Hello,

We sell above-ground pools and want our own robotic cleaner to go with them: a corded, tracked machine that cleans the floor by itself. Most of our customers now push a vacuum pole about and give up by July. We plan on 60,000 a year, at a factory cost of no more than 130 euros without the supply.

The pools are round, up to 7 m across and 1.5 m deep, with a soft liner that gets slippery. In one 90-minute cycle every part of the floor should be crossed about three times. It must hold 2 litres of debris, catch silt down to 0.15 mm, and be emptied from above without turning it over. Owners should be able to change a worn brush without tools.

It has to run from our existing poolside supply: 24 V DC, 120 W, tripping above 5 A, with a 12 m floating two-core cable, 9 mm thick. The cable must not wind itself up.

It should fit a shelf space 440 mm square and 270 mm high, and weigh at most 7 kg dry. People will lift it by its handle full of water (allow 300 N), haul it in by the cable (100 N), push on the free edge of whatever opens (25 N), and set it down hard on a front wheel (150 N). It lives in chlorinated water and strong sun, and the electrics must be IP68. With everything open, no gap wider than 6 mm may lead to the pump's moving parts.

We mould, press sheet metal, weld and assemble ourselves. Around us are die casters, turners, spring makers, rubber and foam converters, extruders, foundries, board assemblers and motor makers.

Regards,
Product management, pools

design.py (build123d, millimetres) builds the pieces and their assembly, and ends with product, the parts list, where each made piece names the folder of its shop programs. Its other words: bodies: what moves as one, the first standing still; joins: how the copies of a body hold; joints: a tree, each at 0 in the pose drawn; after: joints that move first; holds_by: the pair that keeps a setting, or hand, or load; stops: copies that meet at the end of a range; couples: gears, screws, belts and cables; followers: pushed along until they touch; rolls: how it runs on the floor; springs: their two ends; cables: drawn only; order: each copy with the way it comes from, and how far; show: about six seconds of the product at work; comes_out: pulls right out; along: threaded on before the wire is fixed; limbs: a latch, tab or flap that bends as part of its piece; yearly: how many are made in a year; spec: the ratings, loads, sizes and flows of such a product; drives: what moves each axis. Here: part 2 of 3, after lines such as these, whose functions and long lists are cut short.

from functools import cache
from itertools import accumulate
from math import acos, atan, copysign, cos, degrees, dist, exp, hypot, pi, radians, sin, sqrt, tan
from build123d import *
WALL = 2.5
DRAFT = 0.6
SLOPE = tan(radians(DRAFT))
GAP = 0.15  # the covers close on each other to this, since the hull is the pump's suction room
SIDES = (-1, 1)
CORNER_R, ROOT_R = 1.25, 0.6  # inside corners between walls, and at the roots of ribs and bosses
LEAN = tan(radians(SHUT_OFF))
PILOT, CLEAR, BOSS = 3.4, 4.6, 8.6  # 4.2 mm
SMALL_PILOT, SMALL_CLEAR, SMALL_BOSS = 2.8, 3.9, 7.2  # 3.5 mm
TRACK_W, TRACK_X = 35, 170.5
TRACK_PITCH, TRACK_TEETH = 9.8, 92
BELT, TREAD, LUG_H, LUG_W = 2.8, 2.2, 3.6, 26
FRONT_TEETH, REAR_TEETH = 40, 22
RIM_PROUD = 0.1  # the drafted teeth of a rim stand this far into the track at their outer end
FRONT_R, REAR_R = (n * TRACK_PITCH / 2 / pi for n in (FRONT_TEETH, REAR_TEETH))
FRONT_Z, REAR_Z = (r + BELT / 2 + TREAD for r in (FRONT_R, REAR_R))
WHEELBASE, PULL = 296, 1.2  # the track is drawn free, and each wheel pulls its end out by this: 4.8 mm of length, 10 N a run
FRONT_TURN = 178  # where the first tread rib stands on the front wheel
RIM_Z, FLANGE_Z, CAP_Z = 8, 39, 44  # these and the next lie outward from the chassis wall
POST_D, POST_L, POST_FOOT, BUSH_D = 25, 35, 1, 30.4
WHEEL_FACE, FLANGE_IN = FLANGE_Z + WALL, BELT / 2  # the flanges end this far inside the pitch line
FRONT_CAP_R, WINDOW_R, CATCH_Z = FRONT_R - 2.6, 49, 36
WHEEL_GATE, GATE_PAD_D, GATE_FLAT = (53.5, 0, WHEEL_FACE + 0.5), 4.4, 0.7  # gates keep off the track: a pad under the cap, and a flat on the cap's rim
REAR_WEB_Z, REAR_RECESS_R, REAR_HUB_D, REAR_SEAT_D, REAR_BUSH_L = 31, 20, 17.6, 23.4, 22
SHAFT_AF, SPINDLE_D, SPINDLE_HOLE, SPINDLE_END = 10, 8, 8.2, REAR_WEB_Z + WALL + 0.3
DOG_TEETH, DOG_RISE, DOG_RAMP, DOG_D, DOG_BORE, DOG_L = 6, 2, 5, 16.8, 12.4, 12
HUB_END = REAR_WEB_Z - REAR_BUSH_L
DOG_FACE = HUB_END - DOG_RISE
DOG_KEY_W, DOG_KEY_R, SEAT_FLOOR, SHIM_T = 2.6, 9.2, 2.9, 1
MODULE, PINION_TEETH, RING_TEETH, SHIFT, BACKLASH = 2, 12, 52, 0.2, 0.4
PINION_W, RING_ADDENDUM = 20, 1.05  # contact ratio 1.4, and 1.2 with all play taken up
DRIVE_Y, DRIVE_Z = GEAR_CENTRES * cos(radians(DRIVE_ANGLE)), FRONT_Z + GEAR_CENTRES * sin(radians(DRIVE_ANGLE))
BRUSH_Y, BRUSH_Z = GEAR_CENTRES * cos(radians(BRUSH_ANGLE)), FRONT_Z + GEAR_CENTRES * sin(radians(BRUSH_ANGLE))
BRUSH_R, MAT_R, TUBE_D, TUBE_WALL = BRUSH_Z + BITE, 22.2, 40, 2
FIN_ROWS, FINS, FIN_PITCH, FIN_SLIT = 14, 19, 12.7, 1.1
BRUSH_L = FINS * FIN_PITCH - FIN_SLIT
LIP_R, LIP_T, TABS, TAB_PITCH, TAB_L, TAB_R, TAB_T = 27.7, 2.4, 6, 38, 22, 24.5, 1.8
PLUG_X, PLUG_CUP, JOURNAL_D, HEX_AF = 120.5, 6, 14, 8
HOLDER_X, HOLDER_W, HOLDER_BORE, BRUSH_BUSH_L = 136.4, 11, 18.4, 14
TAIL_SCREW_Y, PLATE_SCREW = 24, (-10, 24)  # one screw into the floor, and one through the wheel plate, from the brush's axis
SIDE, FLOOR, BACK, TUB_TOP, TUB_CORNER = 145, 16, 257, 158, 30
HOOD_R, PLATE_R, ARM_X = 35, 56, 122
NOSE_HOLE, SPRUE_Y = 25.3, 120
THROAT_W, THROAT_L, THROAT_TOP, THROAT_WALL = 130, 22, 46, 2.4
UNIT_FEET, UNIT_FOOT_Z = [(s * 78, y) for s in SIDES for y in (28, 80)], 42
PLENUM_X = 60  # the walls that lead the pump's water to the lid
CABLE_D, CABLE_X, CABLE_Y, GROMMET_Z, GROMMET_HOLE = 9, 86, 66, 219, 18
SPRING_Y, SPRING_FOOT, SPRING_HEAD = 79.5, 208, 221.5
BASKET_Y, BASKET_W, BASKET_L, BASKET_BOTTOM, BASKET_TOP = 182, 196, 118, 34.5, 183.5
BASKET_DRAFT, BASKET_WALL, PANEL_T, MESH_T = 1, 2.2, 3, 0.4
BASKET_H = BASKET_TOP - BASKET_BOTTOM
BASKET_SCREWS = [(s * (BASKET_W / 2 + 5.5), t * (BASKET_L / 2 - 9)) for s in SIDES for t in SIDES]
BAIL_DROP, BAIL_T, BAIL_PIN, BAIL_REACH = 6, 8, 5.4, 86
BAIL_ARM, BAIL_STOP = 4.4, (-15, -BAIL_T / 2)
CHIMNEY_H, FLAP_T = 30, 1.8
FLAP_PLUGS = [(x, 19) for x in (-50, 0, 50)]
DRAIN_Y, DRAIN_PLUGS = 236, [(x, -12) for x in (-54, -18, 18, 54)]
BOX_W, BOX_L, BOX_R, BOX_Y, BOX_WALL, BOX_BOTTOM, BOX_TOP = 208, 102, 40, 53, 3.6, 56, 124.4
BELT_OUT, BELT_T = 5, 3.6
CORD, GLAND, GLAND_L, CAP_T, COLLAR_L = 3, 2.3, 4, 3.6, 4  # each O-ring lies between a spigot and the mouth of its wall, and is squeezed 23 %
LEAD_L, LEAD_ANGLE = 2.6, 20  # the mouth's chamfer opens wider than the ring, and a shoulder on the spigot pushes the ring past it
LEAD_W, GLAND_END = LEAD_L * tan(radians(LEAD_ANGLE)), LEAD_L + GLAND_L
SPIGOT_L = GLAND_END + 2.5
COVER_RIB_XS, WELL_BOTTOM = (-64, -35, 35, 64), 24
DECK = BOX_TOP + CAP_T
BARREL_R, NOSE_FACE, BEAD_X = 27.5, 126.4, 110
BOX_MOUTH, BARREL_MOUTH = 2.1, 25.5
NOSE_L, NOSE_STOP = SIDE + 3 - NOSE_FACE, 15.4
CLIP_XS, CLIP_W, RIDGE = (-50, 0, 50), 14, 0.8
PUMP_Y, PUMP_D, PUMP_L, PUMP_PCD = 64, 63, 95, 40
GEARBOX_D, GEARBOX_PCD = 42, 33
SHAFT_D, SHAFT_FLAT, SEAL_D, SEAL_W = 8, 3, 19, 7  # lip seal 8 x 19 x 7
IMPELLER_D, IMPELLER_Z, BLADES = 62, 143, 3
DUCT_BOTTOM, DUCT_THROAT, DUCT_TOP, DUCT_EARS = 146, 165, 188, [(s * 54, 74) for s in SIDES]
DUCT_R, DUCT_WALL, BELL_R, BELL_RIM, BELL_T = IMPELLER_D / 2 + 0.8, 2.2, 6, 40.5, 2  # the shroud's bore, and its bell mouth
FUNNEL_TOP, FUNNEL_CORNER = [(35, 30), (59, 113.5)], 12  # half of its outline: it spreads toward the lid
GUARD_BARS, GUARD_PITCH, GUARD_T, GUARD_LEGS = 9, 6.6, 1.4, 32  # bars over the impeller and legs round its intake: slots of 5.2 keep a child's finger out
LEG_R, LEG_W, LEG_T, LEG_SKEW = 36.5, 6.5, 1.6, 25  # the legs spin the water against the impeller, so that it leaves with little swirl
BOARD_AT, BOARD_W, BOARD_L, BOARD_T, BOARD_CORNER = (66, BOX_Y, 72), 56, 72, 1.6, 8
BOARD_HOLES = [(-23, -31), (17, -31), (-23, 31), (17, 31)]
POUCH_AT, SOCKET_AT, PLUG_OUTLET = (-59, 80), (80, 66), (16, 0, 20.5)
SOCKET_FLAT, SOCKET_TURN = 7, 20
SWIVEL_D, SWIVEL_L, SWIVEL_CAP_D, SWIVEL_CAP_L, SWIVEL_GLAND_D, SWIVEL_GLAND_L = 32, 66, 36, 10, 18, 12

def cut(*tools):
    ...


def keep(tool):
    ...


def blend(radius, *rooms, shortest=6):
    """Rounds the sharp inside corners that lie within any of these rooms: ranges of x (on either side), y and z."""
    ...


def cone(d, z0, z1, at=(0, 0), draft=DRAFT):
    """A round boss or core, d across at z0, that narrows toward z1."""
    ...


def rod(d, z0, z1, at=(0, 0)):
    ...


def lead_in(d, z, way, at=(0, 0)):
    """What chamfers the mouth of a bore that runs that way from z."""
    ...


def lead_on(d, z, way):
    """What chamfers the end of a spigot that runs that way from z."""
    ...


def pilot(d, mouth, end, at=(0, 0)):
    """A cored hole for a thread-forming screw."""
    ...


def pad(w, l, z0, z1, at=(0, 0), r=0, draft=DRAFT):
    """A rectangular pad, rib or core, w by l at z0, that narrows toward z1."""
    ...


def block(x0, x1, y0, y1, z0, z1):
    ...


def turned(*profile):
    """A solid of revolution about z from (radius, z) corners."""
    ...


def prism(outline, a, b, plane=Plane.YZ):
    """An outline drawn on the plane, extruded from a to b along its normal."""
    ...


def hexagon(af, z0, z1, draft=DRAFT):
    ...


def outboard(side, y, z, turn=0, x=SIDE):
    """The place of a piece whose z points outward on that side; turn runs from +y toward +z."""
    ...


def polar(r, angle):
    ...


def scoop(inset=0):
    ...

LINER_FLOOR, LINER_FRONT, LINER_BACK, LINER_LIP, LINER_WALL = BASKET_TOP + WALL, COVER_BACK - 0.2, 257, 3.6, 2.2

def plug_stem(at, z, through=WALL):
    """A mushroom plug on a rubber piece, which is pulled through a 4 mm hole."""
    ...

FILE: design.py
def make_drain_flap():
    """Lets the water out when the cleaner is lifted."""
    with BuildPart() as p:
        with BuildSketch():
            RectangleRounded(136, 34, 3)
        extrude(amount=-1.5)
        add([plug_stem(at, 0) for at in DRAIN_PLUGS])
    return p.part


def make_inner_float():
    with BuildPart() as p:
        add(pad(26, 48, 0, 112, r=5, draft=1.2))
        cut(cone(11.4, 0, 33, draft=1))
    return p.part


# Running gear. Each piece's z points outward from the chassis wall.


def gear_outline(teeth, root, tip, thick, z):
    """Involute teeth, one of them on the x axis; thick is measured on the pitch circle."""
    pitch = MODULE * teeth / 2
    base = pitch * cos(radians(20))
    involute = lambda r: sqrt(max(r / base, 1) ** 2 - 1) - acos(min(base / r, 1))
    half = lambda r: degrees(thick / 2 / pitch + involute(pitch) - involute(r))
    foot = max(root, base)
    radii, edges = (foot, foot + 0.4 * (tip - foot), tip), []
    for k in range(teeth):
        at = lambda r, way, step=0: Vector(*polar(r, (k + step) * 360 / teeth + way * half(r)), z)
        edges += [Edge.make_three_point_arc(*(at(r, -1) for r in radii)), Edge.make_three_point_arc(at(tip, -1), at(tip, 0), at(tip, 1)),
                  Edge.make_three_point_arc(*(at(r, 1) for r in radii[::-1])), Edge.make_three_point_arc(at(foot, 1), at(root, 0, 0.5), at(foot, -1, 1))]
    return Wire(edges)


TOOTH = MODULE * (pi / 2 + 2 * SHIFT * tan(radians(20)))


def gear(teeth, root, tip, thick, z0, z1):
    """A toothed body with draft, to these sizes at z0."""
    less = abs(z1 - z0) * SLOPE
    return Solid.make_loft([gear_outline(teeth, root, tip, thick, z0), gear_outline(teeth, root - less, tip - less, thick - 2.2 * less, z1)], ruled=True)


def sprocket(teeth, pitch_r):
    """The toothed rim that the track lies on, with a gap on the x axis."""
    with BuildPart() as p:
        for z in (RIM_Z, FLANGE_Z):
            less = (FLANGE_Z - z) * SLOPE
            tip, root = pitch_r - BELT / 2 + RIM_PROUD - less, pitch_r - BELT / 2 - LUG_H - 0.2 - less
            with BuildSketch(Plane.XY.offset(z)):
                corners = [(root, less - 2.0), (tip, less - 1.5), (tip, 1.5 - less), (root, 2.0 - less)]
                Polygon(*[polar(r, (k + 0.5) * 360 / teeth + degrees(across / r)) for k in range(teeth) for r, across in corners], align=None)
        loft(ruled=True)
    return p.part


WEB = [(16.5, 29), (WINDOW_R - 1, FLANGE_Z)]  # the underside of the front wheel's dished web


def web_layer(low, high):
    (r0, z0), (r1, z1) = WEB
    return turned((r0, z0 + low), (r1, z1 + low), (FRONT_R - FLANGE_IN, z1 + low), (FRONT_R - FLANGE_IN, z1 + high), (r1, z1 + high), (r0, z0 + high))


def windows(grow=0):
    with BuildPart() as p:
        with BuildSketch(Plane.XY.offset(28)):
            with PolarLocations(52, 4, 45):
                Ellipse(28 + grow, 20 + grow)
            Circle(WINDOW_R - 4 * bool(grow), mode=Mode.INTERSECT)
        extrude(amount=16)
    return p.part


def make_front_wheel():
    ring_r = MODULE * RING_TEETH / 2
    with BuildPart() as p:
        add(sprocket(FRONT_TEETH, FRONT_R))
        cut(gear(RING_TEETH, ring_r - RING_ADDENDUM, ring_r + 3, TOOTH + BACKLASH, RIM_Z, FLANGE_Z))
        add([web_layer(0, WALL), cone(BUSH_D + 5.4, POST_L - 0.4, 3)])
        blend(CORNER_R, ((0, BUSH_D), (-BUSH_D, BUSH_D), ()))
        with BuildPart() as ribs:
            add([windows(1.6), pad(90, 1.8, 28, 44, draft=0), pad(1.8, 90, 28, 44, draft=0)])
            keep(web_layer(1, WALL + 1.4))
        cut(windows())
        cut(cone(BUSH_D + 0.2, 3, POST_L), lead_in(BUSH_D + 0.2, 3, 1))
        with PolarLocations(WINDOW_R + 1.2, 4, 45):  # catches for the cap
            add(pad(2.4, 10, FLANGE_Z + 1, CATCH_Z))
        add(cone(GATE_PAD_D, FLANGE_Z + 1, WHEEL_GATE[2], WHEEL_GATE[:2], 3))
    return p.part


def cap_hook(r, z_root, z_catch):
    """A hook whose outer face lies at radius r; its barb points outward."""
    return prism([(r - 1.5, z_root + 0.5), (r - 1.3, z_catch - 3), (r - 0.3, z_catch - 3), (r + 0.8, z_catch - 0.7), (r + 0.8, z_catch - 0.1), (r, z_catch - 0.1), (r, z_root + 0.5)], -3, 3, Plane.XZ)


def make_front_cap():
    r, seat = FRONT_CAP_R, WHEEL_FACE
    with BuildPart() as p:
        add(turned((0, CAP_Z + 2), (r - 6, CAP_Z + 2), (r - 5.4, CAP_Z + 1.4), (r - 2, CAP_Z + 1.2), (r, seat + 1), (r, seat), (r - 2.2, seat), (r - 3.6, CAP_Z - 0.6), (r - 6.5, CAP_Z), (0, CAP_Z)))
        with PolarLocations(0, 4):
            add([cap_hook(WINDOW_R - 0.1, CAP_Z, CATCH_Z), block(WINDOW_R - 0.5, WINDOW_R + 0.7, -3, 3, seat, CAP_Z + 0.5)])
        with PolarLocations(r, 2, 45):  # pry openings
            Box(5, 8, 2 * (seat + 1), mode=Mode.SUBTRACT)
        cut(block(r - GATE_FLAT, r + 1, -15, 15, seat, CAP_Z + 2))
    return p.part


def make_front_bushing():
    with BuildPart() as p:
        add([cone(BUSH_D, POST_FOOT, POST_L), rod(37, POST_FOOT, WALL)])
        cut(cone(POST_D + 0.1, POST_FOOT, POST_L), lead_in(POST_D + 0.1, POST_FOOT, 1), lead_on(BUSH_D - 0.7, POST_L, -1))
        with PolarLocations(POST_D / 2 - 0.7, 2, 90):
            add(pad(2.6, 3, POST_L, POST_L - 6))
    return p.part


def make_wheel_disc():
    """z = 0 lies on the end of the post."""
    with BuildPart() as p:
        add([rod(42, 0, WALL), cone(POST_D - 5.1, 0, -3)])
        cut(cone(POST_D - 9, -3, 0), rod(CLEAR, -1, 3))
        with PolarLocations(10.1, 2, 90):  # keys
            add(pad(0.9, 3, 0, -3))
    return p.part


def saw_teeth(z, way):
    """The teeth of a hub or a dog, which stand that way on its end at z."""
    with BuildPart() as p:
        with PolarLocations(0, DOG_TEETH):
            add(prism([(-way * y, z + way * h) for y, h in ((0, -0.5), (0, DOG_RISE), (0.5, DOG_RISE), (DOG_RAMP, 0), (DOG_RAMP, -0.5))], 3, DOG_D / 2 + 1))
        keep(rod(DOG_D - 0.2, z - 3, z + 3))
        cut(rod(DOG_BORE + 0.2, z - 3, z + 3))
    return p.part


def make_rear_wheel():
    r, top, bore = REAR_RECESS_R, WHEEL_FACE, REAR_R - BELT / 2 - LUG_H - 2.3
    with BuildPart() as p:
        add(sprocket(REAR_TEETH, REAR_R))
        with BuildPart(mode=Mode.SUBTRACT) as hollow:
            add(cone(2 * bore, RIM_Z, FLANGE_Z))
            fillet(hollow.edges().group_by(Axis.Z)[-1], CORNER_R)
        add(turned((0, REAR_WEB_Z), (r + 2.1, REAR_WEB_Z), (r + 2.2, FLANGE_Z), (REAR_R - FLANGE_IN, FLANGE_Z), (REAR_R - FLANGE_IN, top - 0.8), (REAR_R - FLANGE_IN - 0.8, top), (r + 0.1, top), (r, REAR_WEB_Z + WALL), (0, REAR_WEB_Z + WALL)))
        add([cone(REAR_HUB_D, REAR_WEB_Z, HUB_END), saw_teeth(HUB_END, -1)])
        blend(CORNER_R, ((0, r + 2.2), (-r - 2.2, r + 2.2), (REAR_WEB_Z + WALL, FLANGE_Z)))
        blend(ROOT_R, ((), (), (REAR_WEB_Z, REAR_WEB_Z)))
        cut(hexagon(SHAFT_AF + 0.55, HUB_END, REAR_WEB_Z), rod(SPINDLE_HOLE, REAR_WEB_Z - 1, top), cone(SPINDLE_HOLE + 0.6, REAR_WEB_Z, REAR_WEB_Z + 0.5, draft=45))
        with PolarLocations(r - 2.1, 2, 90), Locations((0, 0, REAR_WEB_Z + 1.5)):
            Box(3.2, 7, 3.2, mode=Mode.SUBTRACT)
    return p.part


def make_rear_cap():
    r, top = REAR_RECESS_R, WHEEL_FACE + 0.5
    with BuildPart() as p:
        add(turned((0, top), (6, top), (6.4, top - 0.4), (7, top), (r - 1, top), (r - 0.3, top - 0.7), (r - 0.3, top - 2.2), (9, top - 2.2), (8.9, REAR_WEB_Z + WALL), (7.3, REAR_WEB_Z + WALL), (7.2, top - 2.2), (0, top - 2.2)))
        with PolarLocations(0, 2):
            add(cap_hook(r - 0.6, top - 2.2, REAR_WEB_Z))
        cut(pad(5, 3, top - 3, top + 1, (0, -r), draft=0))  # pry notch
    return p.part


def make_rear_bushing():
    """It floats in the arm's boss, shut in by the wheel; z = 0 lies on the boss's end."""
    with BuildPart() as p:
        add([rod(28, 0, 2), cone(REAR_SEAT_D - 0.2, 0, 2 - REAR_BUSH_L)])
        cut(cone(REAR_HUB_D + 0.4, 2, 2 - REAR_BUSH_L), lead_in(REAR_HUB_D + 0.4, 2, -1), lead_on(REAR_SEAT_D - 0.6, 2 - REAR_BUSH_L, 1))
    return p.part


def make_drive_dog():
    """Slides on the cross shaft's hexagon; z = 0 is the foot of its teeth."""
    with BuildPart() as p:
        add([cone(DOG_D, 0, -DOG_L), saw_teeth(0, 1)])
        cut(hexagon(SHAFT_AF + 0.45, -DOG_L, 0), lead_in(SHAFT_AF + 1, -DOG_L, 1))
    return p.part


def make_stop_dog():
    """Slides on the keys in the right arm, clear of the shaft; z = 0 is the foot of its teeth."""
    with BuildPart() as p:
        with PolarLocations(DOG_KEY_R, 2), GridLocations(0, DOG_KEY_W + 2.2, 1, 2):
            add(pad(5, 2.2, 0, -DOG_L))
        keep(cone(REAR_SEAT_D - 1.1, 0, -DOG_L))
        add([cone(DOG_D, 0, -DOG_L), saw_teeth(0, 1)])
        cut(cone(DOG_BORE, -DOG_L, 0))
    return p.part


SHAFT_L = 2 * (SIDE + SPINDLE_END)
SPINDLES = {-1: SPINDLE_END - HUB_END + 1, 1: SPINDLE_END - REAR_WEB_Z}  # the left wheel turns freely on the long one; the hexagon drives the right wheel


def make_cross_shaft():
    """Hexagon bar, turned down and tapped M5 at both ends."""
    with BuildPart() as p:
        with BuildSketch():
            RegularPolygon(SHAFT_AF / 2, 6, major_radius=False)
        extrude(amount=SHAFT_L / 2, both=True)
        for s in SIDES:
            r, end, shoulder = SPINDLE_D / 2, SHAFT_L / 2, SHAFT_L / 2 - SPINDLES[s]
            cut(turned(*[(x, s * z) for x, z in ((r - 0.3, end), (r, end - 0.3), (r, shoulder), (SHAFT_AF / 2 + 0.1, shoulder), (7.1, shoulder - 2), (7.1, end))]))
            cut(rod(5, s * end, s * (end - 12)), rod(4.2, s * end, s * (end - 15)), lead_in(4.8, s * end, -s))
    return p.part


FREE_SPAN = WHEELBASE - 2 * PULL
TRACK_ENDS = (PULL, FRONT_Z), (WHEELBASE - PULL, REAR_Z)
TOP_RUN = degrees(2 * atan((FRONT_R - REAR_R) / FREE_SPAN))  # the slope of the track's upper run
TRACK_L = 2 * FREE_SPAN + FRONT_R * radians(180 + TOP_RUN) + REAR_R * radians(180 - TOP_RUN)
REAR_TURN = 270 + degrees((-(FRONT_R * radians(270 - FRONT_TURN) + FREE_SPAN + PULL / 2) % (TRACK_L / TRACK_TEETH)) / REAR_R)


def on_track(s):
    """The place at s along the pitch line from the first rib, with x pointing outward."""
    s = (s + FRONT_R * radians(FRONT_TURN - 90 + TOP_RUN)) % TRACK_L
    for centre, r, start, sweep in ((TRACK_ENDS[0], FRONT_R, 90 - TOP_RUN, 180 + TOP_RUN), (TRACK_ENDS[1], REAR_R, 270, 180 - TOP_RUN)):
        arc = r * radians(sweep)
        if s <= arc + FREE_SPAN:
            return Pos(*centre) * Rot(Z=start + degrees(min(s, arc) / r)) * Pos(r, max(s - arc, 0))
        s -= arc + FREE_SPAN


def track_loop(grow):
    with BuildSketch() as loop:
        with BuildLine():
            front = CenterArc(TRACK_ENDS[0], FRONT_R + grow, 90 - TOP_RUN, 180 + TOP_RUN)
            rear = CenterArc(TRACK_ENDS[1], REAR_R + grow, 270, 180 - TOP_RUN)
            Line(front @ 1, rear @ 0)
            Line(rear @ 1, front @ 0)
        make_face()
    return loop.sketch


def make_track():
    """Its x and y are the cleaner's y and z."""
    step, out, half = TRACK_L / TRACK_TEETH, BELT / 2, TRACK_W / 2
    with BuildPart() as rib:
        add(prism([(out - 1.2, -5), (out + 1.3, -5), (out + TREAD, -2.2), (out + TREAD, 2.2), (out + 1.3, 5), (out - 1.2, 5)], 0.3 - half, half - 0.3, Plane.XY))
        cut(*(Plane.YZ.location * pad(12, TRACK_W - 3.6, out + TREAD + 0.1, out - 1.3, (t * 7.2, 0), r=3.4, draft=22) for t in SIDES))
    with BuildPart() as p:
        extrude(track_loop(out + 1.2), amount=half, both=True)
        extrude(track_loop(out + 2), amount=half - 1.6, both=True, mode=Mode.SUBTRACT)
        extrude(track_loop(out), amount=half - 0.5, both=True)
        extrude(track_loop(-out), amount=half, both=True, mode=Mode.SUBTRACT)
        with Locations([on_track(k * step) for k in range(0, TRACK_TEETH, 2)]):
            add(rib.part)
        with BuildSketch() as lugs, Locations([on_track(k * step) for k in range(TRACK_TEETH)]):
            Polygon((-out + 0.4, -1.9), (-out + 0.4, 1.9), (-out - LUG_H, 1.0), (-out - LUG_H, -1.0), align=None)
        extrude(amount=LUG_W / 2, both=True)
    return p.part


def pinion_body():
    pitch = MODULE * PINION_TEETH / 2
    with BuildPart() as p:
        add(gear(PINION_TEETH, pitch - 2, pitch + 2.3, TOOTH, 0, PINION_W))
        for z, deep in ((0, 9), (PINION_W, -9)):
            with BuildPart(mode=Mode.SUBTRACT) as coring:
                add(cone(17, z, z + deep, draft=1.5))
                cut(cone(13.6, z + deep, z, draft=1.5))
    return p.part


def d_bore(deep, play=0.04):
    """The bore for a motor's shaft, with its flat; it opens toward its mouth at z = 0."""
    with BuildPart() as p:
        add(cone(SHAFT_D + play, deep, 0, draft=-DRAFT))
        cut(pad(6, 12, deep, 0, (SHAFT_FLAT + play / 2 + 3, 0)))
        add(lead_in(SHAFT_D + 0.2, 0, 1))
    return p.part


def make_drive_pinion():
    with BuildPart() as p:
        add(pinion_body())
        cut(d_bore(14), rod(4.4, 0, PINION_W), cone(8.8, PINION_W, PINION_W - 3.4))
    return p.part


def make_brush_pinion():
    with BuildPart() as p:
        add(pinion_body())
        cut(hexagon(HEX_AF + 0.15, 0, 14), lead_in(HEX_AF + 1, 0, 1), rod(SMALL_CLEAR, 0, PINION_W), cone(8.8, PINION_W, PINION_W - 3.4))
    return p.part


# Brush

TUBE_L = 2 * (PLUG_X + PLUG_CUP)
TUBE_KEYS, MAT_BORE = 3, TUBE_D - 1


def make_brush_tube():
    """An extruded profile with keys for the plugs."""
    with BuildPart() as p:
        with BuildSketch():
            Circle(TUBE_D / 2)
            Circle(TUBE_D / 2 - TUBE_WALL, mode=Mode.SUBTRACT)
            with PolarLocations(TUBE_D / 2 - TUBE_WALL - 0.5, TUBE_KEYS):
                Rectangle(3, 2)
        extrude(amount=TUBE_L / 2, both=True)
    return p.part


def make_brush_mat():
    """Two of them are buttoned round the tube, and come off in place."""
    tab_zs = [(k - (TABS - 1) / 2) * TAB_PITCH for k in range(TABS)]
    near, far = TAB_R - TAB_T / 2, TAB_R + TAB_T / 2
    with BuildPart(mode=Mode.PRIVATE) as ring:
        with BuildSketch():
            with PolarLocations(0, FIN_ROWS // 2 - 1, 360 / FIN_ROWS, 180 - 360 / FIN_ROWS):
                Polygon((MAT_R - 0.5, -0.8), (BRUSH_R, -0.45), (BRUSH_R, 0.45), (MAT_R - 0.5, 0.8), align=None)
            Polygon((0.5 - LIP_R, 0), (0.5 - LIP_R, 1.2), (-BRUSH_R, 0.9), (-BRUSH_R, 0), align=None)
        extrude(amount=(FIN_PITCH - FIN_SLIT) / 2, both=True)
    with BuildPart() as p:
        with BuildSketch():
            Circle(MAT_R)
            Rectangle(2 * LIP_R, 2 * LIP_T)
            Circle(MAT_BORE / 2, mode=Mode.SUBTRACT)
            split(bisect_by=Plane.XZ, keep=Keep.BOTTOM)
        extrude(amount=BRUSH_L / 2, both=True)
        with Locations([(0, 0, (k - FINS // 2) * FIN_PITCH) for k in range(FINS)]):
            add(ring.part)
        barbed = [(near, 1), (near, -LIP_T - 3), (far - 0.6, -LIP_T - 3), (far + 0.8, -LIP_T - 0.8), (far + 0.8, -LIP_T - 0.02), (far, -LIP_T - 0.02), (far, 1)]
        add([prism(barbed, z - TAB_L / 2, z + TAB_L / 2, Plane.XY) for z in tab_zs])
        cut(*(block(0.05 - near, -0.05 - far, -1, LIP_T + 1, z - TAB_L / 2 - 0.2, z + TAB_L / 2 + 0.2) for z in tab_zs))
    return p.part


def brush_plug(journal_end):
    """Keyed to the tube, and shut in by the holder; z = 0 lies at the end of the mat."""
    bore, top = TUBE_D / 2 - TUBE_WALL, PLUG_CUP + WALL
    with BuildPart() as p:
        add(turned((bore - 0.3, -14), (bore - 0.1, PLUG_CUP), (TUBE_D / 2 + 0.3, PLUG_CUP), (TUBE_D / 2 + 0.38, 0), (MAT_R + 0.2, 0), (MAT_R + 0.1, PLUG_CUP), (MAT_R - 2.5, top), (JOURNAL_D / 2 + 0.1, top),
                   (JOURNAL_D / 2 - 0.15, journal_end), (0, journal_end), (0, journal_end - WALL), (JOURNAL_D / 2 - 2.5, journal_end - WALL), (JOURNAL_D / 2 - 2.25, PLUG_CUP), (bore - 2.3, PLUG_CUP), (bore - 2.08, -14)))
        cut(lead_on(JOURNAL_D - 0.2, journal_end, -1), lead_on(2 * bore - 0.5, -14, 1))
        with PolarLocations(bore - 1, TUBE_KEYS):
            cut(pad(4.4, 2.6, -14, PLUG_CUP))
    return p.part


def make_drive_plug():
    shoulder = SIDE + RIM_Z - PLUG_X
    with BuildPart() as p:
        add([brush_plug(shoulder), hexagon(HEX_AF, shoulder, shoulder + 14)])
        cut(pilot(SMALL_PILOT, shoulder + 14, shoulder - 4))
    return p.part


def make_idle_plug():
    with BuildPart() as p:
        add(brush_plug(SIDE - PLUG_X))
    return p.part


def make_brush_bushing():
    """It reaches through the holder into the wheel plate, shut in by the plug; z = 0 lies on the holder's inner face."""
    with BuildPart() as p:
        add([rod(23, -1.5, 0), cone(HOLDER_BORE - 0.15, 0, BRUSH_BUSH_L)])
        cut(cone(JOURNAL_D + 0.5, -1.5, BRUSH_BUSH_L), lead_in(JOURNAL_D + 0.5, -1.5, 1), lead_on(HOLDER_BORE - 0.3, BRUSH_BUSH_L, -1))
    return p.part


def holder_outline(inset):
    r, low = HOOD_R - 0.3 - inset, BRUSH_Z - FLOOR + WALL - inset
    with BuildSketch() as outline:
        with BuildLine():
            hood = CenterArc((0, 0), r, 3, 86)
            nose = CenterArc((0, 0), low, 180, 90)
            front = RadiusArc(nose @ 0, (-low - 4, r), 90)
            Line(front @ 1, hood @ 1)
            Polyline(nose @ 1, (r + 0.4, -low), hood @ 0)
        make_face()
    return outline.sketch


def make_brush_holder():
    """Its x and y are the cleaner's y and z, from the brush's axis."""
    half, tail = HOLDER_W / 2, FLOOR - BRUSH_Z
    with BuildPart() as p:
        extrude(holder_outline(0), amount=half, taper=DRAFT)
        extrude(Pos(0, 0, 1.2) * holder_outline(2.4), amount=half, taper=-DRAFT, mode=Mode.SUBTRACT)
        add([cone(HOLDER_BORE + 4.8, 0, half), cone(SMALL_BOSS + 0.4, 0, half + 0.5, PLATE_SCREW), pad(40, WALL, 0, half, (TAIL_SCREW_Y - BRUSH_Y - 14, tail - WALL / 2))])
        cut(cone(HOLDER_BORE + 0.1, half, 0), pilot(SMALL_PILOT - 0.1, half + 0.5, 0, PLATE_SCREW))
        mirror(about=Plane.XY)
        cut(Pos(TAIL_SCREW_Y - BRUSH_Y, tail, 0) * Rot(X=90) * rod(SMALL_CLEAR, -1, 4))
    return p.part




def box_plan(grow, z0, z1, draft=DRAFT):
    """The motor box's plan, grown all round, narrowing from z0 to z1."""
    return pad(BOX_W + 2 * grow, BOX_L + 2 * grow, z0, z1, (0, BOX_Y), BOX_R + grow, draft)


def on_drive_axis(x=0, turn=0):
    return outboard(-1, DRIVE_Y, DRIVE_Z, turn, x)


def box_room(inset=BOX_WALL):
    """The dry room, with the well for the pump's motor."""
    with BuildPart() as p:
        add(box_plan(-inset + 0.1, BOX_TOP, BOX_BOTTOM + inset))
        fillet(edges().group_by(Axis.Z)[0], 13 - inset)
        add(cone(PUMP_D + 9.6 - 2 * inset, BOX_BOTTOM + 8, WELL_BOTTOM + inset, (0, PUMP_Y)))
    return p.part


def clip_seats(back, face, way):
    """On a flange between these heights, a ridge for each clip and a keeper to each side of it."""
    edges = [(x, t, BOX_Y + t * (BOX_L / 2 + BELT_OUT)) for x in CLIP_XS for t in SIDES]
    ridges = [pad(CLIP_W + 4.4, 1.6, face, face + way * RIDGE, (x, y - t * 0.8), draft=0) for x, t, y in edges]
    return ridges + [pad(2, 2, back, face, (x + s * (CLIP_W / 2 + 1.2), y + t), draft=0) for x, t, y in edges for s in SIDES]


RIM_OUT = -(BOX_TOP - DRIVE_Z) * SLOPE + 0.2  # the outside of the box's rim

def make_motor_box():
    belt_top, belt_under = DRIVE_Z + BELT_T / 2, DRIVE_Z - BELT_T / 2
    with BuildPart() as p:
        add(box_plan(0.2, DRIVE_Z, BOX_BOTTOM))
        fillet(edges().group_by(Axis.Z)[0], 13)
        add([box_plan(0.2, DRIVE_Z, BOX_TOP), cone(PUMP_D + 9.6, BOX_BOTTOM + 8, WELL_BOTTOM, (0, PUMP_Y))])
        add(box_plan(BELT_OUT, belt_under, belt_top, 0))
        blend(CORNER_R, ((), (), (belt_under, belt_top)))
        add(on_drive_axis() * rod(2 * BARREL_R, 60, NOSE_FACE))
        add(on_drive_axis() * turned((BARREL_R - 1, BEAD_X - 0.06), (BARREL_R + 4, BEAD_X), (BARREL_R + 4, BEAD_X + 2.9), (BARREL_R - 1, BEAD_X + 3)))
        add(on_drive_axis() * pad(4, 3, BEAD_X + 2, NOSE_FACE - 1, (BARREL_R + 1, 0), draft=0))  # clocks the flange
        add(clip_seats(belt_top, belt_under, -1))
        add([pad(2.6, 2.2, DRIVE_Z + t * (BARREL_R + 1), DRIVE_Z + t * (BARREL_R + 6), (-BEAD_X - 1.5, DRIVE_Y + s * (CLIP_W / 2 + 1.3))) for s in SIDES for t in SIDES])  # keepers for the nose clips
        for at in UNIT_FEET:
            add(cone(BOSS + 0.4, BOX_BOTTOM + 6, UNIT_FOOT_Z, at))
        cut(box_room(), on_drive_axis() * cone(2 * (BARREL_R - BOX_WALL) + 0.4, NOSE_FACE, 58))
        blend(CORNER_R, ((0, PUMP_D), (), (WELL_BOTTOM, BOX_BOTTOM + BOX_WALL + 1)))
        cut(box_plan(-BOX_MOUTH, BOX_TOP, BOX_TOP - GLAND_END), box_plan(LEAD_W - BOX_MOUTH, BOX_TOP, BOX_TOP - LEAD_L - 0.5, LEAD_ANGLE))
        cut(on_drive_axis() * cone(2 * BARREL_MOUTH, NOSE_FACE, NOSE_FACE - GLAND_END), on_drive_axis() * cone(2 * (BARREL_MOUTH + LEAD_W), NOSE_FACE, NOSE_FACE - LEAD_L - 0.5, draft=LEAD_ANGLE))
        for at in UNIT_FEET:
            cut(pilot(PILOT, UNIT_FOOT_Z, BOX_BOTTOM + 1, at))
        for x, y in BOARD_HOLES:
            at = (BOARD_AT[0] + x, BOARD_AT[1] + y)
            add(cone(6.4, BOX_BOTTOM + 2.5, BOARD_AT[2], at))
            cut(pilot(2.3, BOARD_AT[2], BOARD_AT[2] - 10, at))
        with BuildPart() as pouch_pocket:
            add(pad(34, 22, BOX_BOTTOM + 2.5, BOX_BOTTOM + 20, POUCH_AT, r=2))
            cut(pad(29.6, 17.6, BOX_BOTTOM + 20, BOX_BOTTOM + 2, POUCH_AT))
    return p.part


SEAL_SCREWS = [polar(PUMP_PCD / 2, 45 + 90 * k) for k in range(4)]
NOSE_SCREWS = [polar(GEARBOX_PCD / 2, 45 + 90 * k) for k in range(4)]


def make_box_cover():
    """Its spigot carries the O-ring into the box's mouth; the outer lip centres it and backs the wall."""
    under_z, lip, seat, spigot, pump = BOX_TOP, BOX_TOP - COLLAR_L, BOX_TOP - GLAND_END - 0.5, BOX_TOP - SPIGOT_L, (0, PUMP_Y)
    with BuildPart() as p:
        add(box_plan(BELT_OUT, under_z, DECK, 0))
        with BuildPart() as lips:
            add(box_plan(RIM_OUT + 2.6, under_z, lip))
            cut(box_plan(RIM_OUT + 0.25, lip, under_z))
            add([box_plan(-BOX_MOUTH - 0.15, under_z, under_z - LEAD_L), box_plan(0.03 - BOX_MOUTH - GLAND, under_z, seat), box_plan(-BOX_MOUTH - GLAND - 0.05, seat, spigot, 15)])
            cut(box_plan(-BOX_MOUTH - GLAND - 2, spigot, under_z))
        with BuildPart() as ribs:  # they carry the water's pressure across to the rim
            add([pad(2.6, BOX_L, under_z + 1, spigot + 0.4, (x, BOX_Y)) for x in COVER_RIB_XS])
            keep(box_plan(-BOX_MOUTH - GLAND - 1, under_z + 1, spigot, 0))
        add([pad(2.6, BOX_L - 4, DECK - 1, DECK + SEAL_W - 1, (0, BOX_Y)), pad(2 * COVER_RIB_XS[2] + 6, 2.6, DECK - 1, DECK + SEAL_W - 1, pump)])
        add(clip_seats(under_z, DECK, 1))
        add(cone(SEAL_D + 6, DECK - 1, DECK + SEAL_W, pump))
        cut(rod(SEAL_D, DECK, DECK + SEAL_W, pump), lead_in(SEAL_D, DECK + SEAL_W, -1, pump), cone(13.1, under_z, DECK, pump))
        for x, y in SEAL_SCREWS:
            cut(rod(4.3, under_z, DECK, (x, PUMP_Y + y)))
        for at in DUCT_EARS:
            add([cone(13.6, DECK - 1, DUCT_TOP - 15, at), cone(SMALL_BOSS, DUCT_TOP - 16, DUCT_TOP - WALL, at)])
            cut(cone(8, under_z, DUCT_TOP - 18, at), pilot(SMALL_PILOT, DUCT_TOP - WALL, DUCT_TOP - 15, at))
        with BuildSketch(Plane.XY.offset(under_z)), Locations(Pos(*SOCKET_AT) * Rot(Z=SOCKET_TURN)):  # its flat clocks the socket
            Circle(8.1)
            with Locations((SOCKET_FLAT + 1.1, 0)):
                Rectangle(2, 12, mode=Mode.SUBTRACT)
        extrude(amount=CAP_T, mode=Mode.SUBTRACT)
    return p.part


def make_drive_flange():
    """z = 0 is the face that the gearmotor is screwed to. Its nose fills the hole in the chassis wall."""
    spigot, bore, lip, nose = BARREL_MOUTH - GLAND, GEARBOX_D / 2 + 0.2, -COLLAR_L, NOSE_L
    r = NOSE_HOLE / 2 - 0.05
    with BuildPart() as p:
        add(turned((6.1, 0), (bore, 0), (bore + 0.1, -SPIGOT_L), (spigot - 0.6, -SPIGOT_L), (spigot - 0.05, -GLAND_END - 0.5), (spigot, -LEAD_L), (BARREL_MOUTH - 0.18, -LEAD_L), (BARREL_MOUTH - 0.15, 0),
                   (BARREL_R + 0.2, 0), (BARREL_R + 0.25, lip), (BARREL_R + 2.4, lip), (BARREL_R + 2.5, 0), (BARREL_R + 4, 0),
                   (BARREL_R + 4, CAP_T), (r + 0.1, CAP_T), (r - 0.1, nose - 1), (r - 0.7, nose), (SEAL_D / 2 + 0.3, nose), (SEAL_D / 2, CAP_T + SEAL_W), (SEAL_D / 2, CAP_T), (6, CAP_T)))
        roots = (r + 0.1, BARREL_MOUTH - 0.15, BARREL_R + 2.5)  # of the nose, the spigot and the lip
        fillet([edge for edge in edges().filter_by(GeomType.CIRCLE) if any(abs(edge.radius - root) < 0.01 for root in roots)], ROOT_R)
        for t in SIDES:  # ears, each with a ridge and two keepers for its clip
            add([pad(CLIP_W + 4.4, 6, 0, CAP_T, (0, t * (BARREL_R + 1)), draft=0), pad(CLIP_W + 4.4, 1.6, CAP_T, CAP_T + RIDGE, (0, t * (BARREL_R + 3.2)), draft=0)])
            add([pad(2, 2, 0, CAP_T, (s * (CLIP_W / 2 + 1.2), t * (BARREL_R + 5)), draft=0) for s in SIDES])
        with PolarLocations(r + 2, 4):  # ribs that end at the chassis wall: once the unit is in, the flange can't leave its seal
            add(pad(7, 2.4, CAP_T - 1, NOSE_STOP))
        cut(pad(5, 3.3, lip, -0.6, (BARREL_R + 2.4, 0), draft=0))
        for at in NOSE_SCREWS:
            cut(rod(3.3, 0, CAP_T, at))
    return p.part


def make_nose_bushing():
    """Carries the shaft next to the pinion, and keeps grit from the seal; z = 0 lies on the end of the nose."""
    bore, seat, taper = SHAFT_D / 2 + 0.04, SEAL_D / 2 + 0.34, 0.3 / (NOSE_L - CAP_T - SEAL_W)
    with BuildPart() as p:
        add(turned((bore + 0.4, -9), (bore + 2, -9), (bore + 2.1, 0), (seat - 2, 0), (seat - 1.9, -9), (seat - 0.8, -9), (seat - 8 * taper, -8), (seat, 0), (11.5, 0), (11.5, 2),
                   (bore + 2.1, 2), (bore + 2, 4.5), (bore + 0.04, 4.5), (bore, 1), (bore + 0.1, -8.6)))
    return p.part


BARB = [(3.2, -2.6), (3.2, 4.6), (1.3, 4.6), (0.02, 3), (0.02, 1.75), (RIDGE + 0.02, 1.7), (RIDGE + 0.02, -0.2)]


def clip(span, heel):
    """A C clip that snaps over a ridge; y = 0 is the outer face that it grips, x runs along its span."""
    with BuildPart() as p:
        for z in (-CLIP_W / 2, 0, CLIP_W / 2):
            with BuildSketch(Plane.XY.offset(z)):
                Polygon(*[(span + x, y) for x, y in BARB], *heel[::-1], align=None)
                offset(amount=-0.01 - abs(z) * SLOPE, kind=Kind.INTERSECTION)
        loft(ruled=True)
    return p.part


COVER_SPAN = DECK - (DRIVE_Z - BELT_T / 2)
NOSE_SPAN = NOSE_FACE + CAP_T - BEAD_X


def make_cover_clip():
    with BuildPart() as p:
        add(clip(COVER_SPAN, [(-d, y) for d, y in BARB]))
    return p.part


def make_nose_clip():
    with BuildPart() as p:
        add(clip(NOSE_SPAN, [(-2.6, -2.6), (-2.6, 3.6), (-0.02, 3.6), (-0.02, -0.2)]))
    return p.part


# The blades take 0.14 N m at 2800 rpm, and lift 13 m3/h against 0.03 bar between the hull and the lid
BLADE = [(6, 7, 4.6, 1), (19, 14, 3.9, 1.3), (32, 14, 1.9, 0.7)]  # radius, half chord, half rise and camber of a blade's sections
BLADE_Z, BLADE_T, BLADE_EDGE = 12, 1.6, 0.8


def under_blade():
    sections = []
    for r, chord, rise, camber in BLADE:
        low, high = BLADE_Z - rise, BLADE_Z + rise
        sections.append(Wire.make_polygon([(r, -chord - (high + 1) * LEAN, -1), (r, chord + (low + 1) * LEAN, -1), (r, chord, low), (r, 0, BLADE_Z - camber), (r, -chord, high)]))
    return Solid.make_loft(sections)


def make_impeller():
    """Lifts the water when it turns anticlockwise, seen from above; z = 0 is the underside of its hub."""
    with BuildPart() as p:
        with BuildPart(mode=Mode.PRIVATE) as blade:
            for r, chord, rise, camber in BLADE:
                with BuildSketch(Plane.YZ.offset(r)):
                    middle, edge = (t / 2 * hypot(1, rise / chord) for t in (BLADE_T, BLADE_EDGE))
                    with BuildLine():
                        lower = ThreePointArc((chord, BLADE_Z - rise - edge), (0, BLADE_Z - camber - middle), (-chord, BLADE_Z + rise - edge))
                        upper = ThreePointArc((0.1 - chord, BLADE_Z + rise + edge), (0, BLADE_Z - camber + middle), (chord - 0.1, BLADE_Z - rise + edge))
                        Line(lower @ 1, upper @ 0)
                        Line(upper @ 1, lower @ 0)
                    make_face()
            loft()
            keep(rod(IMPELLER_D, 0, 20))
            cut(rod(19, 0, 20))
        with BuildPart(mode=Mode.PRIVATE) as root:  # under a blade the hub's draft runs the other way
            add(cone(22.1, 0, 19, draft=-1.5))
            keep(under_blade())
        add(turned((0, 0), (11, 0), (10.5, 19), (8.4, 19), (8.2, 14.5), (0, 14.5)))
        with PolarLocations(0, BLADES):
            add([blade.part, root.part])
        with BuildPart(mode=Mode.SUBTRACT) as coring:
            add(cone(17.6, 0, 12, draft=1.5))
            cut(cone(13.2, 12, 0, draft=1.5))
        cut(d_bore(12), rod(4.4, 0, 19))
    return p.part


def funnel(grow):
    """Grows further at its top, where its wall slopes most."""
    with BuildPart() as p:
        with BuildSketch(Plane.XY.offset(DUCT_THROAT)), Locations((0, PUMP_Y)):
            Circle(DUCT_R + grow)
        with BuildSketch(Plane.XY.offset(DUCT_TOP)):
            Polygon(*FUNNEL_TOP, *[(-x, y) for x, y in reversed(FUNNEL_TOP)], align=None)
            fillet(vertices(), FUNNEL_CORNER)
            if grow:
                offset(amount=1.6 * grow)
        loft(ruled=True)
    return p.part


def make_duct():
    """Its plate is the floor of the way to the lid; the hand recess closes its front."""
    waist, rim = DUCT_BOTTOM + BELL_R, DUCT_BOTTOM + BELL_T
    crook = (DUCT_R + DUCT_WALL, rim + 1.6)
    with BuildPart() as p:
        add([funnel(DUCT_WALL), block(-PLENUM_X - 1.2, PLENUM_X + 1.2, 30, LINER_FRONT - 0.1, DUCT_TOP - WALL, DUCT_TOP)])
        keep(block(-PLENUM_X - 1.2, PLENUM_X + 1.2, 0, LINER_FRONT - 0.1, DUCT_THROAT, DUCT_TOP))
        cut(funnel(0))
        with BuildPart(mode=Mode.PRIVATE) as shroud:
            with BuildSketch(Plane.XZ):
                with BuildLine():
                    bore = Line((DUCT_R, DUCT_THROAT), (DUCT_R + 0.15, waist))
                    bell = TangentArc(bore @ 1, (DUCT_R + BELL_R, DUCT_BOTTOM), tangent=bore % 1)
                    Polyline(bell @ 1, (BELL_RIM, DUCT_BOTTOM), (BELL_RIM, rim), crook, (DUCT_R + DUCT_WALL, DUCT_THROAT), bore @ 0)
                make_face()
                fillet(vertices().sort_by_distance(crook)[0], BELL_R - DUCT_WALL)
            revolve(axis=Axis.Z)
            with BuildSketch(Plane.XY.offset(rim)), PolarLocations(LEG_R, GUARD_LEGS, 180 / GUARD_LEGS):
                SlotOverall(LEG_W, LEG_T, rotation=LEG_SKEW)
            extrude(amount=DECK + 0.5 - rim, taper=DRAFT)
        add(Pos(0, PUMP_Y) * shroud.part)
        with BuildPart() as guard:
            with BuildPart(mode=Mode.PRIVATE) as bar:  # a round nose and a tapered tail
                with BuildSketch(Plane.XZ):
                    with BuildLine():
                        nose = CenterArc((0, 0), GUARD_T / 2, 180, 180)
                        Polyline(nose @ 1, (0.4, 5), (-0.4, 5), nose @ 0)
                    make_face()
                extrude(amount=50, both=True)
            with Locations((0, PUMP_Y, DUCT_THROAT)):
                add(bar.part, rotation=(0, 0, 90))
                with GridLocations(GUARD_PITCH, 0, GUARD_BARS, 1):
                    add(bar.part)
            keep(funnel(DUCT_WALL / 2) + rod(2 * DUCT_R + DUCT_WALL, waist, DUCT_THROAT, (0, PUMP_Y)))
        keep(scoop(WALL + GAP))
        for at in DUCT_EARS:
            cut(rod(SMALL_CLEAR, DUCT_TOP - 3, DUCT_TOP, at))
    return p.part


def make_control_board():
    with BuildPart() as p:
        with BuildSketch():
            Rectangle(BOARD_W, BOARD_L)
            chamfer(vertices().group_by(Axis.X)[-1], BOARD_CORNER)
            with Locations(BOARD_HOLES):
                Circle(1.6, mode=Mode.SUBTRACT)
        extrude(amount=BOARD_T)
    return p.part



BASKET_GROW = BASKET_H * tan(radians(BASKET_DRAFT))
SILL, LINTEL, JAMB, FLOOR_HOOK_W = 12, 17, 12, 20


def basket_plan(inset, z0, z1):
    grow = z0 * tan(radians(BASKET_DRAFT)) - inset
    return pad(BASKET_W + 2 * grow, BASKET_L + 2 * grow, z0, z1, r=max(4 + grow, 1), draft=-BASKET_DRAFT)


def make_basket_frame():
    with BuildPart() as p:
        add(basket_plan(0, 0, BASKET_H))
        add(pad(BASKET_W + 21, BASKET_L + 10, BASKET_H - BASKET_WALL, BASKET_H, r=8, draft=0))
        for at in BASKET_SCREWS:
            add(cone(SMALL_BOSS, BASKET_H, BASKET_H - 12, at))
            cut(pilot(SMALL_PILOT, BASKET_H, BASKET_H - 12, at))
        cut(basket_plan(BASKET_WALL, BASKET_WALL, BASKET_H))
        lip = BASKET_WALL + PANEL_T + 0.3  # the panels stand behind this lip
        add(pad(BASKET_W - 2 * lip, BASKET_L - 2 * lip, 1, 7, r=2))
        cut(pad(BASKET_W - 2 * lip - 4, BASKET_L - 2 * lip - 4, 0, 7, r=2))
        for plane, wide in ((Plane.XZ, BASKET_W), (Plane.YZ, BASKET_L)):
            with BuildSketch(plane), Locations((0, (SILL + BASKET_H - LINTEL) / 2)):
                RectangleRounded(wide - 2 * JAMB, BASKET_H - SILL - LINTEL, 4)
            extrude(amount=120, both=True, mode=Mode.SUBTRACT)
    return p.part


PANEL_H = BASKET_H - BASKET_WALL - 0.4
LONG_PANEL, SHORT_PANEL = BASKET_W - 2 * BASKET_WALL - 7, BASKET_L - 2 * (BASKET_WALL + PANEL_T) - 0.8
PANEL_RAIL, PANEL_HEAD = 8, 15
PANEL_MIDDLE = (0, (PANEL_H + PANEL_RAIL - PANEL_HEAD) / 2)  # where its ribs cross


def mesh(wide):
    with BuildPart() as p:
        with BuildSketch(), Locations(PANEL_MIDDLE):
            RectangleRounded(wide - 2 * PANEL_RAIL + 7, PANEL_H - PANEL_RAIL - PANEL_HEAD + 7, 2)
        extrude(amount=MESH_T)
    return p.part


def panel(wide):
    """Ribs moulded over the mesh, which lies on z = 0 and faces the dirt."""
    w, h = wide - 2 * PANEL_RAIL, PANEL_H - PANEL_RAIL - PANEL_HEAD
    with BuildPart() as p:
        with BuildSketch():
            Polygon((-wide / 2, 0), (wide / 2, 0), (wide / 2 + BASKET_GROW - 0.2, PANEL_H), (-wide / 2 - BASKET_GROW + 0.2, PANEL_H), align=None)
            with Locations(PANEL_MIDDLE):
                Rectangle(w, h, mode=Mode.SUBTRACT)
                Rectangle(w, 3)
                Rectangle(3, h)
                for s in SIDES:
                    Rectangle(hypot(w, h), 2.6, rotation=s * degrees(atan(h / w)))
        extrude(amount=PANEL_T)
        cut(mesh(wide))
    return p.part


def make_long_panel():
    with BuildPart() as p:
        add(panel(LONG_PANEL))
        with BuildSketch(), Locations((0, PANEL_H + 0.2 - BAIL_DROP)):  # the bail's pin; the panel spreads its pull along the rim
            Circle(BAIL_PIN / 2 + 0.2)
        extrude(amount=PANEL_T, mode=Mode.SUBTRACT)
    return p.part


def make_short_panel():
    with BuildPart() as p:
        add(panel(SHORT_PANEL))
    return p.part


def make_long_mesh():
    with BuildPart() as p:
        add(mesh(LONG_PANEL))
    return p.part


def make_short_mesh():
    with BuildPart() as p:
        add(mesh(SHORT_PANEL))
    return p.part


RIM_LIP = (BASKET_W + 2 * (BASKET_GROW - BASKET_WALL - PANEL_T) - 0.8, BASKET_L + 2 * (BASKET_GROW - BASKET_WALL - PANEL_T) - 0.8)
BAIL_OUTER = RIM_LIP[1] / 2 - 2.5


def make_basket_rim():
    """z = 0 lies on the frame."""
    w, l = RIM_LIP
    cheek = BAIL_OUTER - BAIL_ARM - 0.3
    with BuildPart() as p:
        add([pad(BASKET_W + 21, BASKET_L + 10, 0, WALL, r=8, draft=0), pad(w, l, 1, -9, r=2)])
        cut(pad(w - 4, l - 4, -9, WALL, r=1))
        for t in SIDES:
            with BuildSketch(Plane.XZ.offset(t * l / 2)), Locations((0, -BAIL_DROP - 4)):
                SlotCenterToCenter(8, BAIL_PIN + 2, rotation=90)
            extrude(amount=3, both=True, mode=Mode.SUBTRACT)
            add(block(*BAIL_STOP, t * (l / 2 - 1), t * (cheek - 2), BAIL_T / 2 - BAIL_DROP, WALL))  # stops the bail both ways
            add(pad(BAIL_T / 2 - BAIL_STOP[0] + 1, 2.8, WALL, -BAIL_DROP - BAIL_T / 2, ((BAIL_STOP[0] + BAIL_T / 2) / 2, t * (cheek - 1.4))))  # backs its arm, so that the pin can't leave the panel
        for at in BASKET_SCREWS:
            cut(rod(SMALL_CLEAR, 0, WALL, at))
    return p.part


def make_basket_handle():
    """A bail of H section that folds toward +x; y is its axis."""
    outer = BAIL_OUTER
    with BuildPart() as p:
        for z in (0, BAIL_T / 2):
            less = z * SLOPE
            with BuildSketch(Plane.XY.offset(z)):
                with Locations((BAIL_REACH / 2 - 5, 0)):
                    Rectangle(BAIL_REACH + 10 - 2 * less, 2 * (outer - less))
                fillet(vertices().group_by(Axis.X)[-1], 6)
        loft(ruled=True)
        cut(pad(2 * (BAIL_REACH - 16), 2 * (outer - BAIL_ARM), BAIL_T / 2, 0, r=1.5))
        with Locations((BAIL_REACH - 8, 0)), GridLocations(0, 14.7, 1, 7):
            cut(pad(11.6, 12.6, BAIL_T / 2, 1.2, r=2))
        mirror(about=Plane.XY)
        for t in SIDES:
            add(Rot(X=-90 * t) * rod(BAIL_PIN, outer - 1, outer + 5.6))
    return p.part


def hook_room():
    """The width of the floor's two hooks, which narrow toward their barbs."""
    half, high = FLOOR_HOOK_W / 2, SILL + 10
    return prism([(-half, -WALL), (half, -WALL), (half, 0), (half - high * LEAN, high), (high * LEAN - half, high), (-half, 0)], -BASKET_L, BASKET_L, Plane.XZ)


def make_basket_floor():
    """z = 0 lies under the frame."""
    w, l = THROAT_W + 6, THROAT_L + 6
    with BuildPart() as p:
        add(pad(BASKET_W + 4, BASKET_L + 6, -WALL, 0, r=6, draft=0))
        add(pad(w + 4.4, l + 4.4 + 11, -1, CHIMNEY_H, (0, 5.5), r=4.2))
        cut(pad(w, l + 11, -WALL, CHIMNEY_H - 2.2, (0, 5.5), r=2), pad(THROAT_W - 4, THROAT_L, CHIMNEY_H - 3, CHIMNEY_H, r=2, draft=0))
        add(pad(w + 1, 2.2, CHIMNEY_H - 1, -WALL, (0, l / 2 + 0.6)))  # keeps the dirty water from passing under the basket
        for at in FLAP_PLUGS:
            cut(rod(4, CHIMNEY_H - 3, CHIMNEY_H, at))
        with GridLocations(BASKET_W - 30, BASKET_L - 17.5, 2, 2):  # pegs that centre it in the frame
            add(pad(10, 2.2, -1, 5))
        for t in SIDES:
            y = BASKET_L / 2 + 0.4
            add(prism([(t * a, z) for a, z in ((y, -1), (y + 2, -1), (y + 1.7, SILL + 9), (y + 0.6, SILL + 9), (y - 1.2, SILL + 1.2), (y - 1.2, SILL + 0.1), (y - 0.15, SILL + 0.1))], -20, 20) & hook_room())
            cut(block(-FLOOR_HOOK_W / 2 - 0.5, FLOOR_HOOK_W / 2 + 0.5, t * (y - 2.4), t * y, -WALL, 0))
    return p.part


def make_inlet_flap():
    """Lifts with the flow, and keeps the dirt in; z = 0 lies on the chimney, and its plugs point along +z."""
    with BuildPart() as p:
        with BuildSketch(), Locations((0, 5)):
            RectangleRounded(THROAT_W + 6, 40, 3)
        extrude(amount=-FLAP_T)
        add([plug_stem(at, 0, 2.2) for at in FLAP_PLUGS])
    return p.part


# On the cable

SLEEVE_D, SLEEVE_L, RELIEF_D, RELIEF_H, RELIEF_EAR = 13, 19, 21, 12, 13.5


def make_grommet():
    """z = 0 lies on the top cover's seat."""
    with BuildPart() as p:
        r = GROMMET_HOLE / 2
        add(turned((CABLE_D / 2, -SLEEVE_L), (SLEEVE_D / 2, -SLEEVE_L), (SLEEVE_D / 2, -5), (r + 0.3, -5), (r + 1.2, -WALL - 0.8), (r + 1.2, -WALL), (r, -WALL), (r, 0), (14, 0), (14, 2.2), (12.5, 3.4), (CABLE_D / 2 + 2, 4), (CABLE_D / 2, 3)))
    return p.part


RELIEF_SCREW = Pos(RELIEF_EAR, 3.8, 0) * Rot(X=-90)


def make_strain_relief():
    """A slit collar that squeezes the grommet's sleeve onto the cable."""
    half = RELIEF_H / 2
    with BuildPart() as p:
        add([cone(RELIEF_D, 0, half), pad(9, 7.6, 0, half, (RELIEF_EAR - 0.7, 0))])
        cut(cone(SLEEVE_D - 0.3, 0, half, draft=-DRAFT), pad(16, 2.4, half, 0, (11, 0)))
        mirror(about=Plane.XY)
        add(RELIEF_SCREW * rod(6, -6, -14))
        cut(RELIEF_SCREW * rod(2.3, -3.8, -15), RELIEF_SCREW * rod(3.2, 1, -3.8))
    return p.part


FLOAT_L, FLOAT_D, FLOAT_PITCH = 96, 60, 15


def float_egg(inset=0):
    with BuildPart() as p:
        with BuildSketch():
            Ellipse(FLOAT_D / 2 - inset, FLOAT_L / 2 - inset)
            split(bisect_by=Plane.YZ)
        revolve(axis=Axis.Y, revolution_arc=-180)
    return p.part


def make_float_half():
    """Two of them are screwed together round the cable, which runs along y."""
    with BuildPart() as p:
        add(float_egg())
        cut(float_egg(2.2))
        with BuildPart() as bosses:
            add([cone(SMALL_BOSS, 0, 30, (FLOAT_PITCH, 0), -DRAFT), cone(12, 0, 30, (-FLOAT_PITCH, 0), -DRAFT)])
            keep(float_egg(1.1))
        cut(pilot(SMALL_PILOT, 0, 21, (FLOAT_PITCH, 0)), cone(7.6, WALL, 32, (-FLOAT_PITCH, 0), -DRAFT), rod(SMALL_CLEAR, 0, 3, (-FLOAT_PITCH, 0)))
        cut(Rot(X=90) * rod(CABLE_D - 0.4, -60, 60))
    return p.part


def make_float_core():
    """The foam in each half of the float."""
    with BuildPart() as p:
        add(float_egg(2.5))
        for s, d in ((1, SMALL_BOSS + 0.6), (-1, 12.6)):  # slots for the bosses
            cut(pad(d + 24, d, 0, 30, (s * (FLOAT_PITCH + 12), 0), r=d / 2 - 0.5, draft=-1))
        cut(Rot(X=90) * rod(CABLE_D, -60, 60))
    return p.part


# Bought parts


def screw(d, length, head, high, tip):
    """A pan-head screw with a cross recess."""
    with BuildPart() as p:
        point = 0.8 * d if tip < d / 2 else (d - tip) / 2
        add(turned((0, -length), (tip / 2, -length), (d / 2, point - length), (d / 2, 0), (head / 2, 0), (head / 2, 0.55 * high), (0.33 * head, high), (0, high)))
        with Locations((0, 0, high)), PolarLocations(0, 2, angular_range=180):
            Box(0.5 * head, 0.12 * head, 0.9 * high, mode=Mode.SUBTRACT)
    return p.part


def tapping(d, length):
    return screw(d, length, round(1.9 * d, 1), round(0.83 * d, 1), 0.2 * d)


def dowel(d, length):
    with BuildPart() as p:
        add(rod(d, 0, length))
        chamfer(edges().filter_by(GeomType.CIRCLE), 0.1 * d)
    return p.part


def coil(outer, wire, length):
    with BuildPart() as p:
        with BuildSketch():
            Circle(outer / 2)
            Circle(outer / 2 - wire, mode=Mode.SUBTRACT)
        extrude(amount=length)
    return p.part


BASKET_SPRING = (11.6, 0.8, BASKET_BOTTOM - 2 * WALL - FLOOR)  # outside, wire, fitted length
LATCH_SPRING = (5.6, 0.6, SPRING_HEAD + 0.8 - SPRING_FOOT)
SHIM_Z = ARM_X + SEAT_FLOOR - SIDE
DOG_SPRING = (14.8, 0.8, DOG_FACE - DOG_L - SHIM_Z - SHIM_T)


def make_basket_spring():
    return coil(*BASKET_SPRING)


def make_latch_spring():
    return coil(*LATCH_SPRING)


def make_dog_spring():
    return coil(*DOG_SPRING)


def washer(bore, outer, thick):
    with BuildPart() as p:
        add(rod(outer, 0, thick))
        cut(rod(bore, 0, thick))
    return p.part


def make_pump_motor():
    """z = 0 is its flange; the shaft points along +z."""
    with BuildPart() as p:
        r = PUMP_D / 2
        add(turned((4.1, 3), (6.4, 3), (6.4, 0), (r, 0), (r, -8), (r - 0.5, -8), (r - 0.5, 12 - PUMP_L), (r, 12 - PUMP_L), (r, 4 - PUMP_L), (13, 4 - PUMP_L), (12, -PUMP_L), (0, -PUMP_L), (0, 6 - PUMP_L), (4.1, 6 - PUMP_L),
                   (4.1, 14 - PUMP_L), (19.5, 14 - PUMP_L), (19.5, -12), (4.1, -12)))
        for at in SEAL_SCREWS:
            cut(rod(4, -8, 0, at))
    return p.part


def motor_shaft(z0, z1, flat):
    with BuildPart() as p:
        add(rod(SHAFT_D, z0, z1))
        chamfer(edges().group_by(Axis.Z)[-1], 0.4)
        cut(block(SHAFT_FLAT, 6, -6, 6, z1 - flat, z1), rod(4, z1 - 10, z1))
    return p.part


PUMP_SHAFT = IMPELLER_Z + 12 - BOX_TOP
DRIVE_SHAFT = SIDE + RIM_Z + 14 - NOSE_FACE


def make_pump_rotor():
    with BuildPart() as p:
        add([motor_shaft(6.1 - PUMP_L, PUMP_SHAFT, 12.2), rod(38, 28 - PUMP_L, -16), rod(18, 14.1 - PUMP_L, 28 - PUMP_L), rod(14, -16, -12.1)])
    return p.part


def make_gearmotor():
    """z = 0 is its flange; the shaft points along +z."""
    with BuildPart() as p:
        r = GEARBOX_D / 2
        add(turned((4.1, 3), (5.9, 3), (5.9, 0), (r - 1, 0), (r - 1, -1), (r, -1), (r, -34), (19, -34), (19, -88), (7, -88), (7, -91), (0, -91), (0, -14), (8.1, -14), (8.1, -9), (4.1, -9)))
        for at in NOSE_SCREWS:
            cut(rod(3, -7, 0, at))
    return p.part


def make_gearmotor_shaft():
    with BuildPart() as p:
        add([motor_shaft(-13.9, DRIVE_SHAFT, 14.2), rod(16, -13.9, -9.1)])
    return p.part


def make_lip_seal():
    with BuildPart() as p:
        add(turned((SHAFT_D / 2, 0), (SEAL_D / 2 + 0.15, 0), (SEAL_D / 2 + 0.15, SEAL_W), (8, SEAL_W), (8, 2), (6.2, 2), (6.2, SEAL_W - 1), (SHAFT_D / 2, SEAL_W - 1)))
    return p.part


def make_cover_ring():
    middle = -BOX_MOUTH - GLAND / 2
    with BuildPart() as p:
        with BuildSketch(mode=Mode.PRIVATE) as plan:
            RectangleRounded(BOX_W + 2 * middle, BOX_L + 2 * middle, BOX_R + middle)
        path = plan.sketch.wire()
        with BuildSketch(Plane(path @ 0, z_dir=path % 0)):
            Circle(CORD / 2)
        sweep(path=path)
    return p.part


def make_nose_ring():
    with BuildPart() as p:
        Torus(BARREL_MOUTH - GLAND / 2, CORD / 2)
    return p.part


def make_socket():
    """z = 0 lies on the cover; an M16 thread each way, the lower one with a flat."""
    with BuildPart() as p:
        add([rod(16, -12, 14), hexagon(21, 0, 4, 0)])
        cut(rod(11, 5, 14), block(SOCKET_FLAT, 9, -6, 6, -12, 0))
    return p.part


def make_socket_nut():
    with BuildPart() as p:
        add(hexagon(20, -5, 0, 0))
        cut(rod(16, -5, 0))
    return p.part


def plug_body():
    """z = 0 is the mouth of its coupling nut."""
    return turned((0, 0), (5.4, 0), (5.4, 9), (8, 9), (8, 0), (11, 0), (11, 14), (8, 16), (8, 26), (6.5, 28), (0, 28))


def make_unit_plug():
    with BuildPart() as p:
        add([plug_body(), Pos(0, 0, PLUG_OUTLET[2]) * Rot(Y=90) * rod(12.6, 0, PLUG_OUTLET[0])])
    return p.part


def make_supply_plug():
    with BuildPart() as p:
        add([plug_body(), cone(12.6, 28, 34, draft=5)])
    return p.part


def swivel_journal(play=0):
    """The stem's journal and thrust collar, or their room; slip rings, bearings and seals are left out."""
    return rod(12 + 2 * play, 0, 24) + rod(18 + 2 * play, 20 - play, 24 + play)


def make_swivel_stem():
    """The swivel's half on the cleaner's side; z = 0 faces the housing."""
    with BuildPart() as p:
        add([rod(SWIVEL_CAP_D, -SWIVEL_CAP_L, 0), cone(SWIVEL_GLAND_D, -SWIVEL_CAP_L, -SWIVEL_CAP_L - SWIVEL_GLAND_L, draft=5), swivel_journal()])
    return p.part
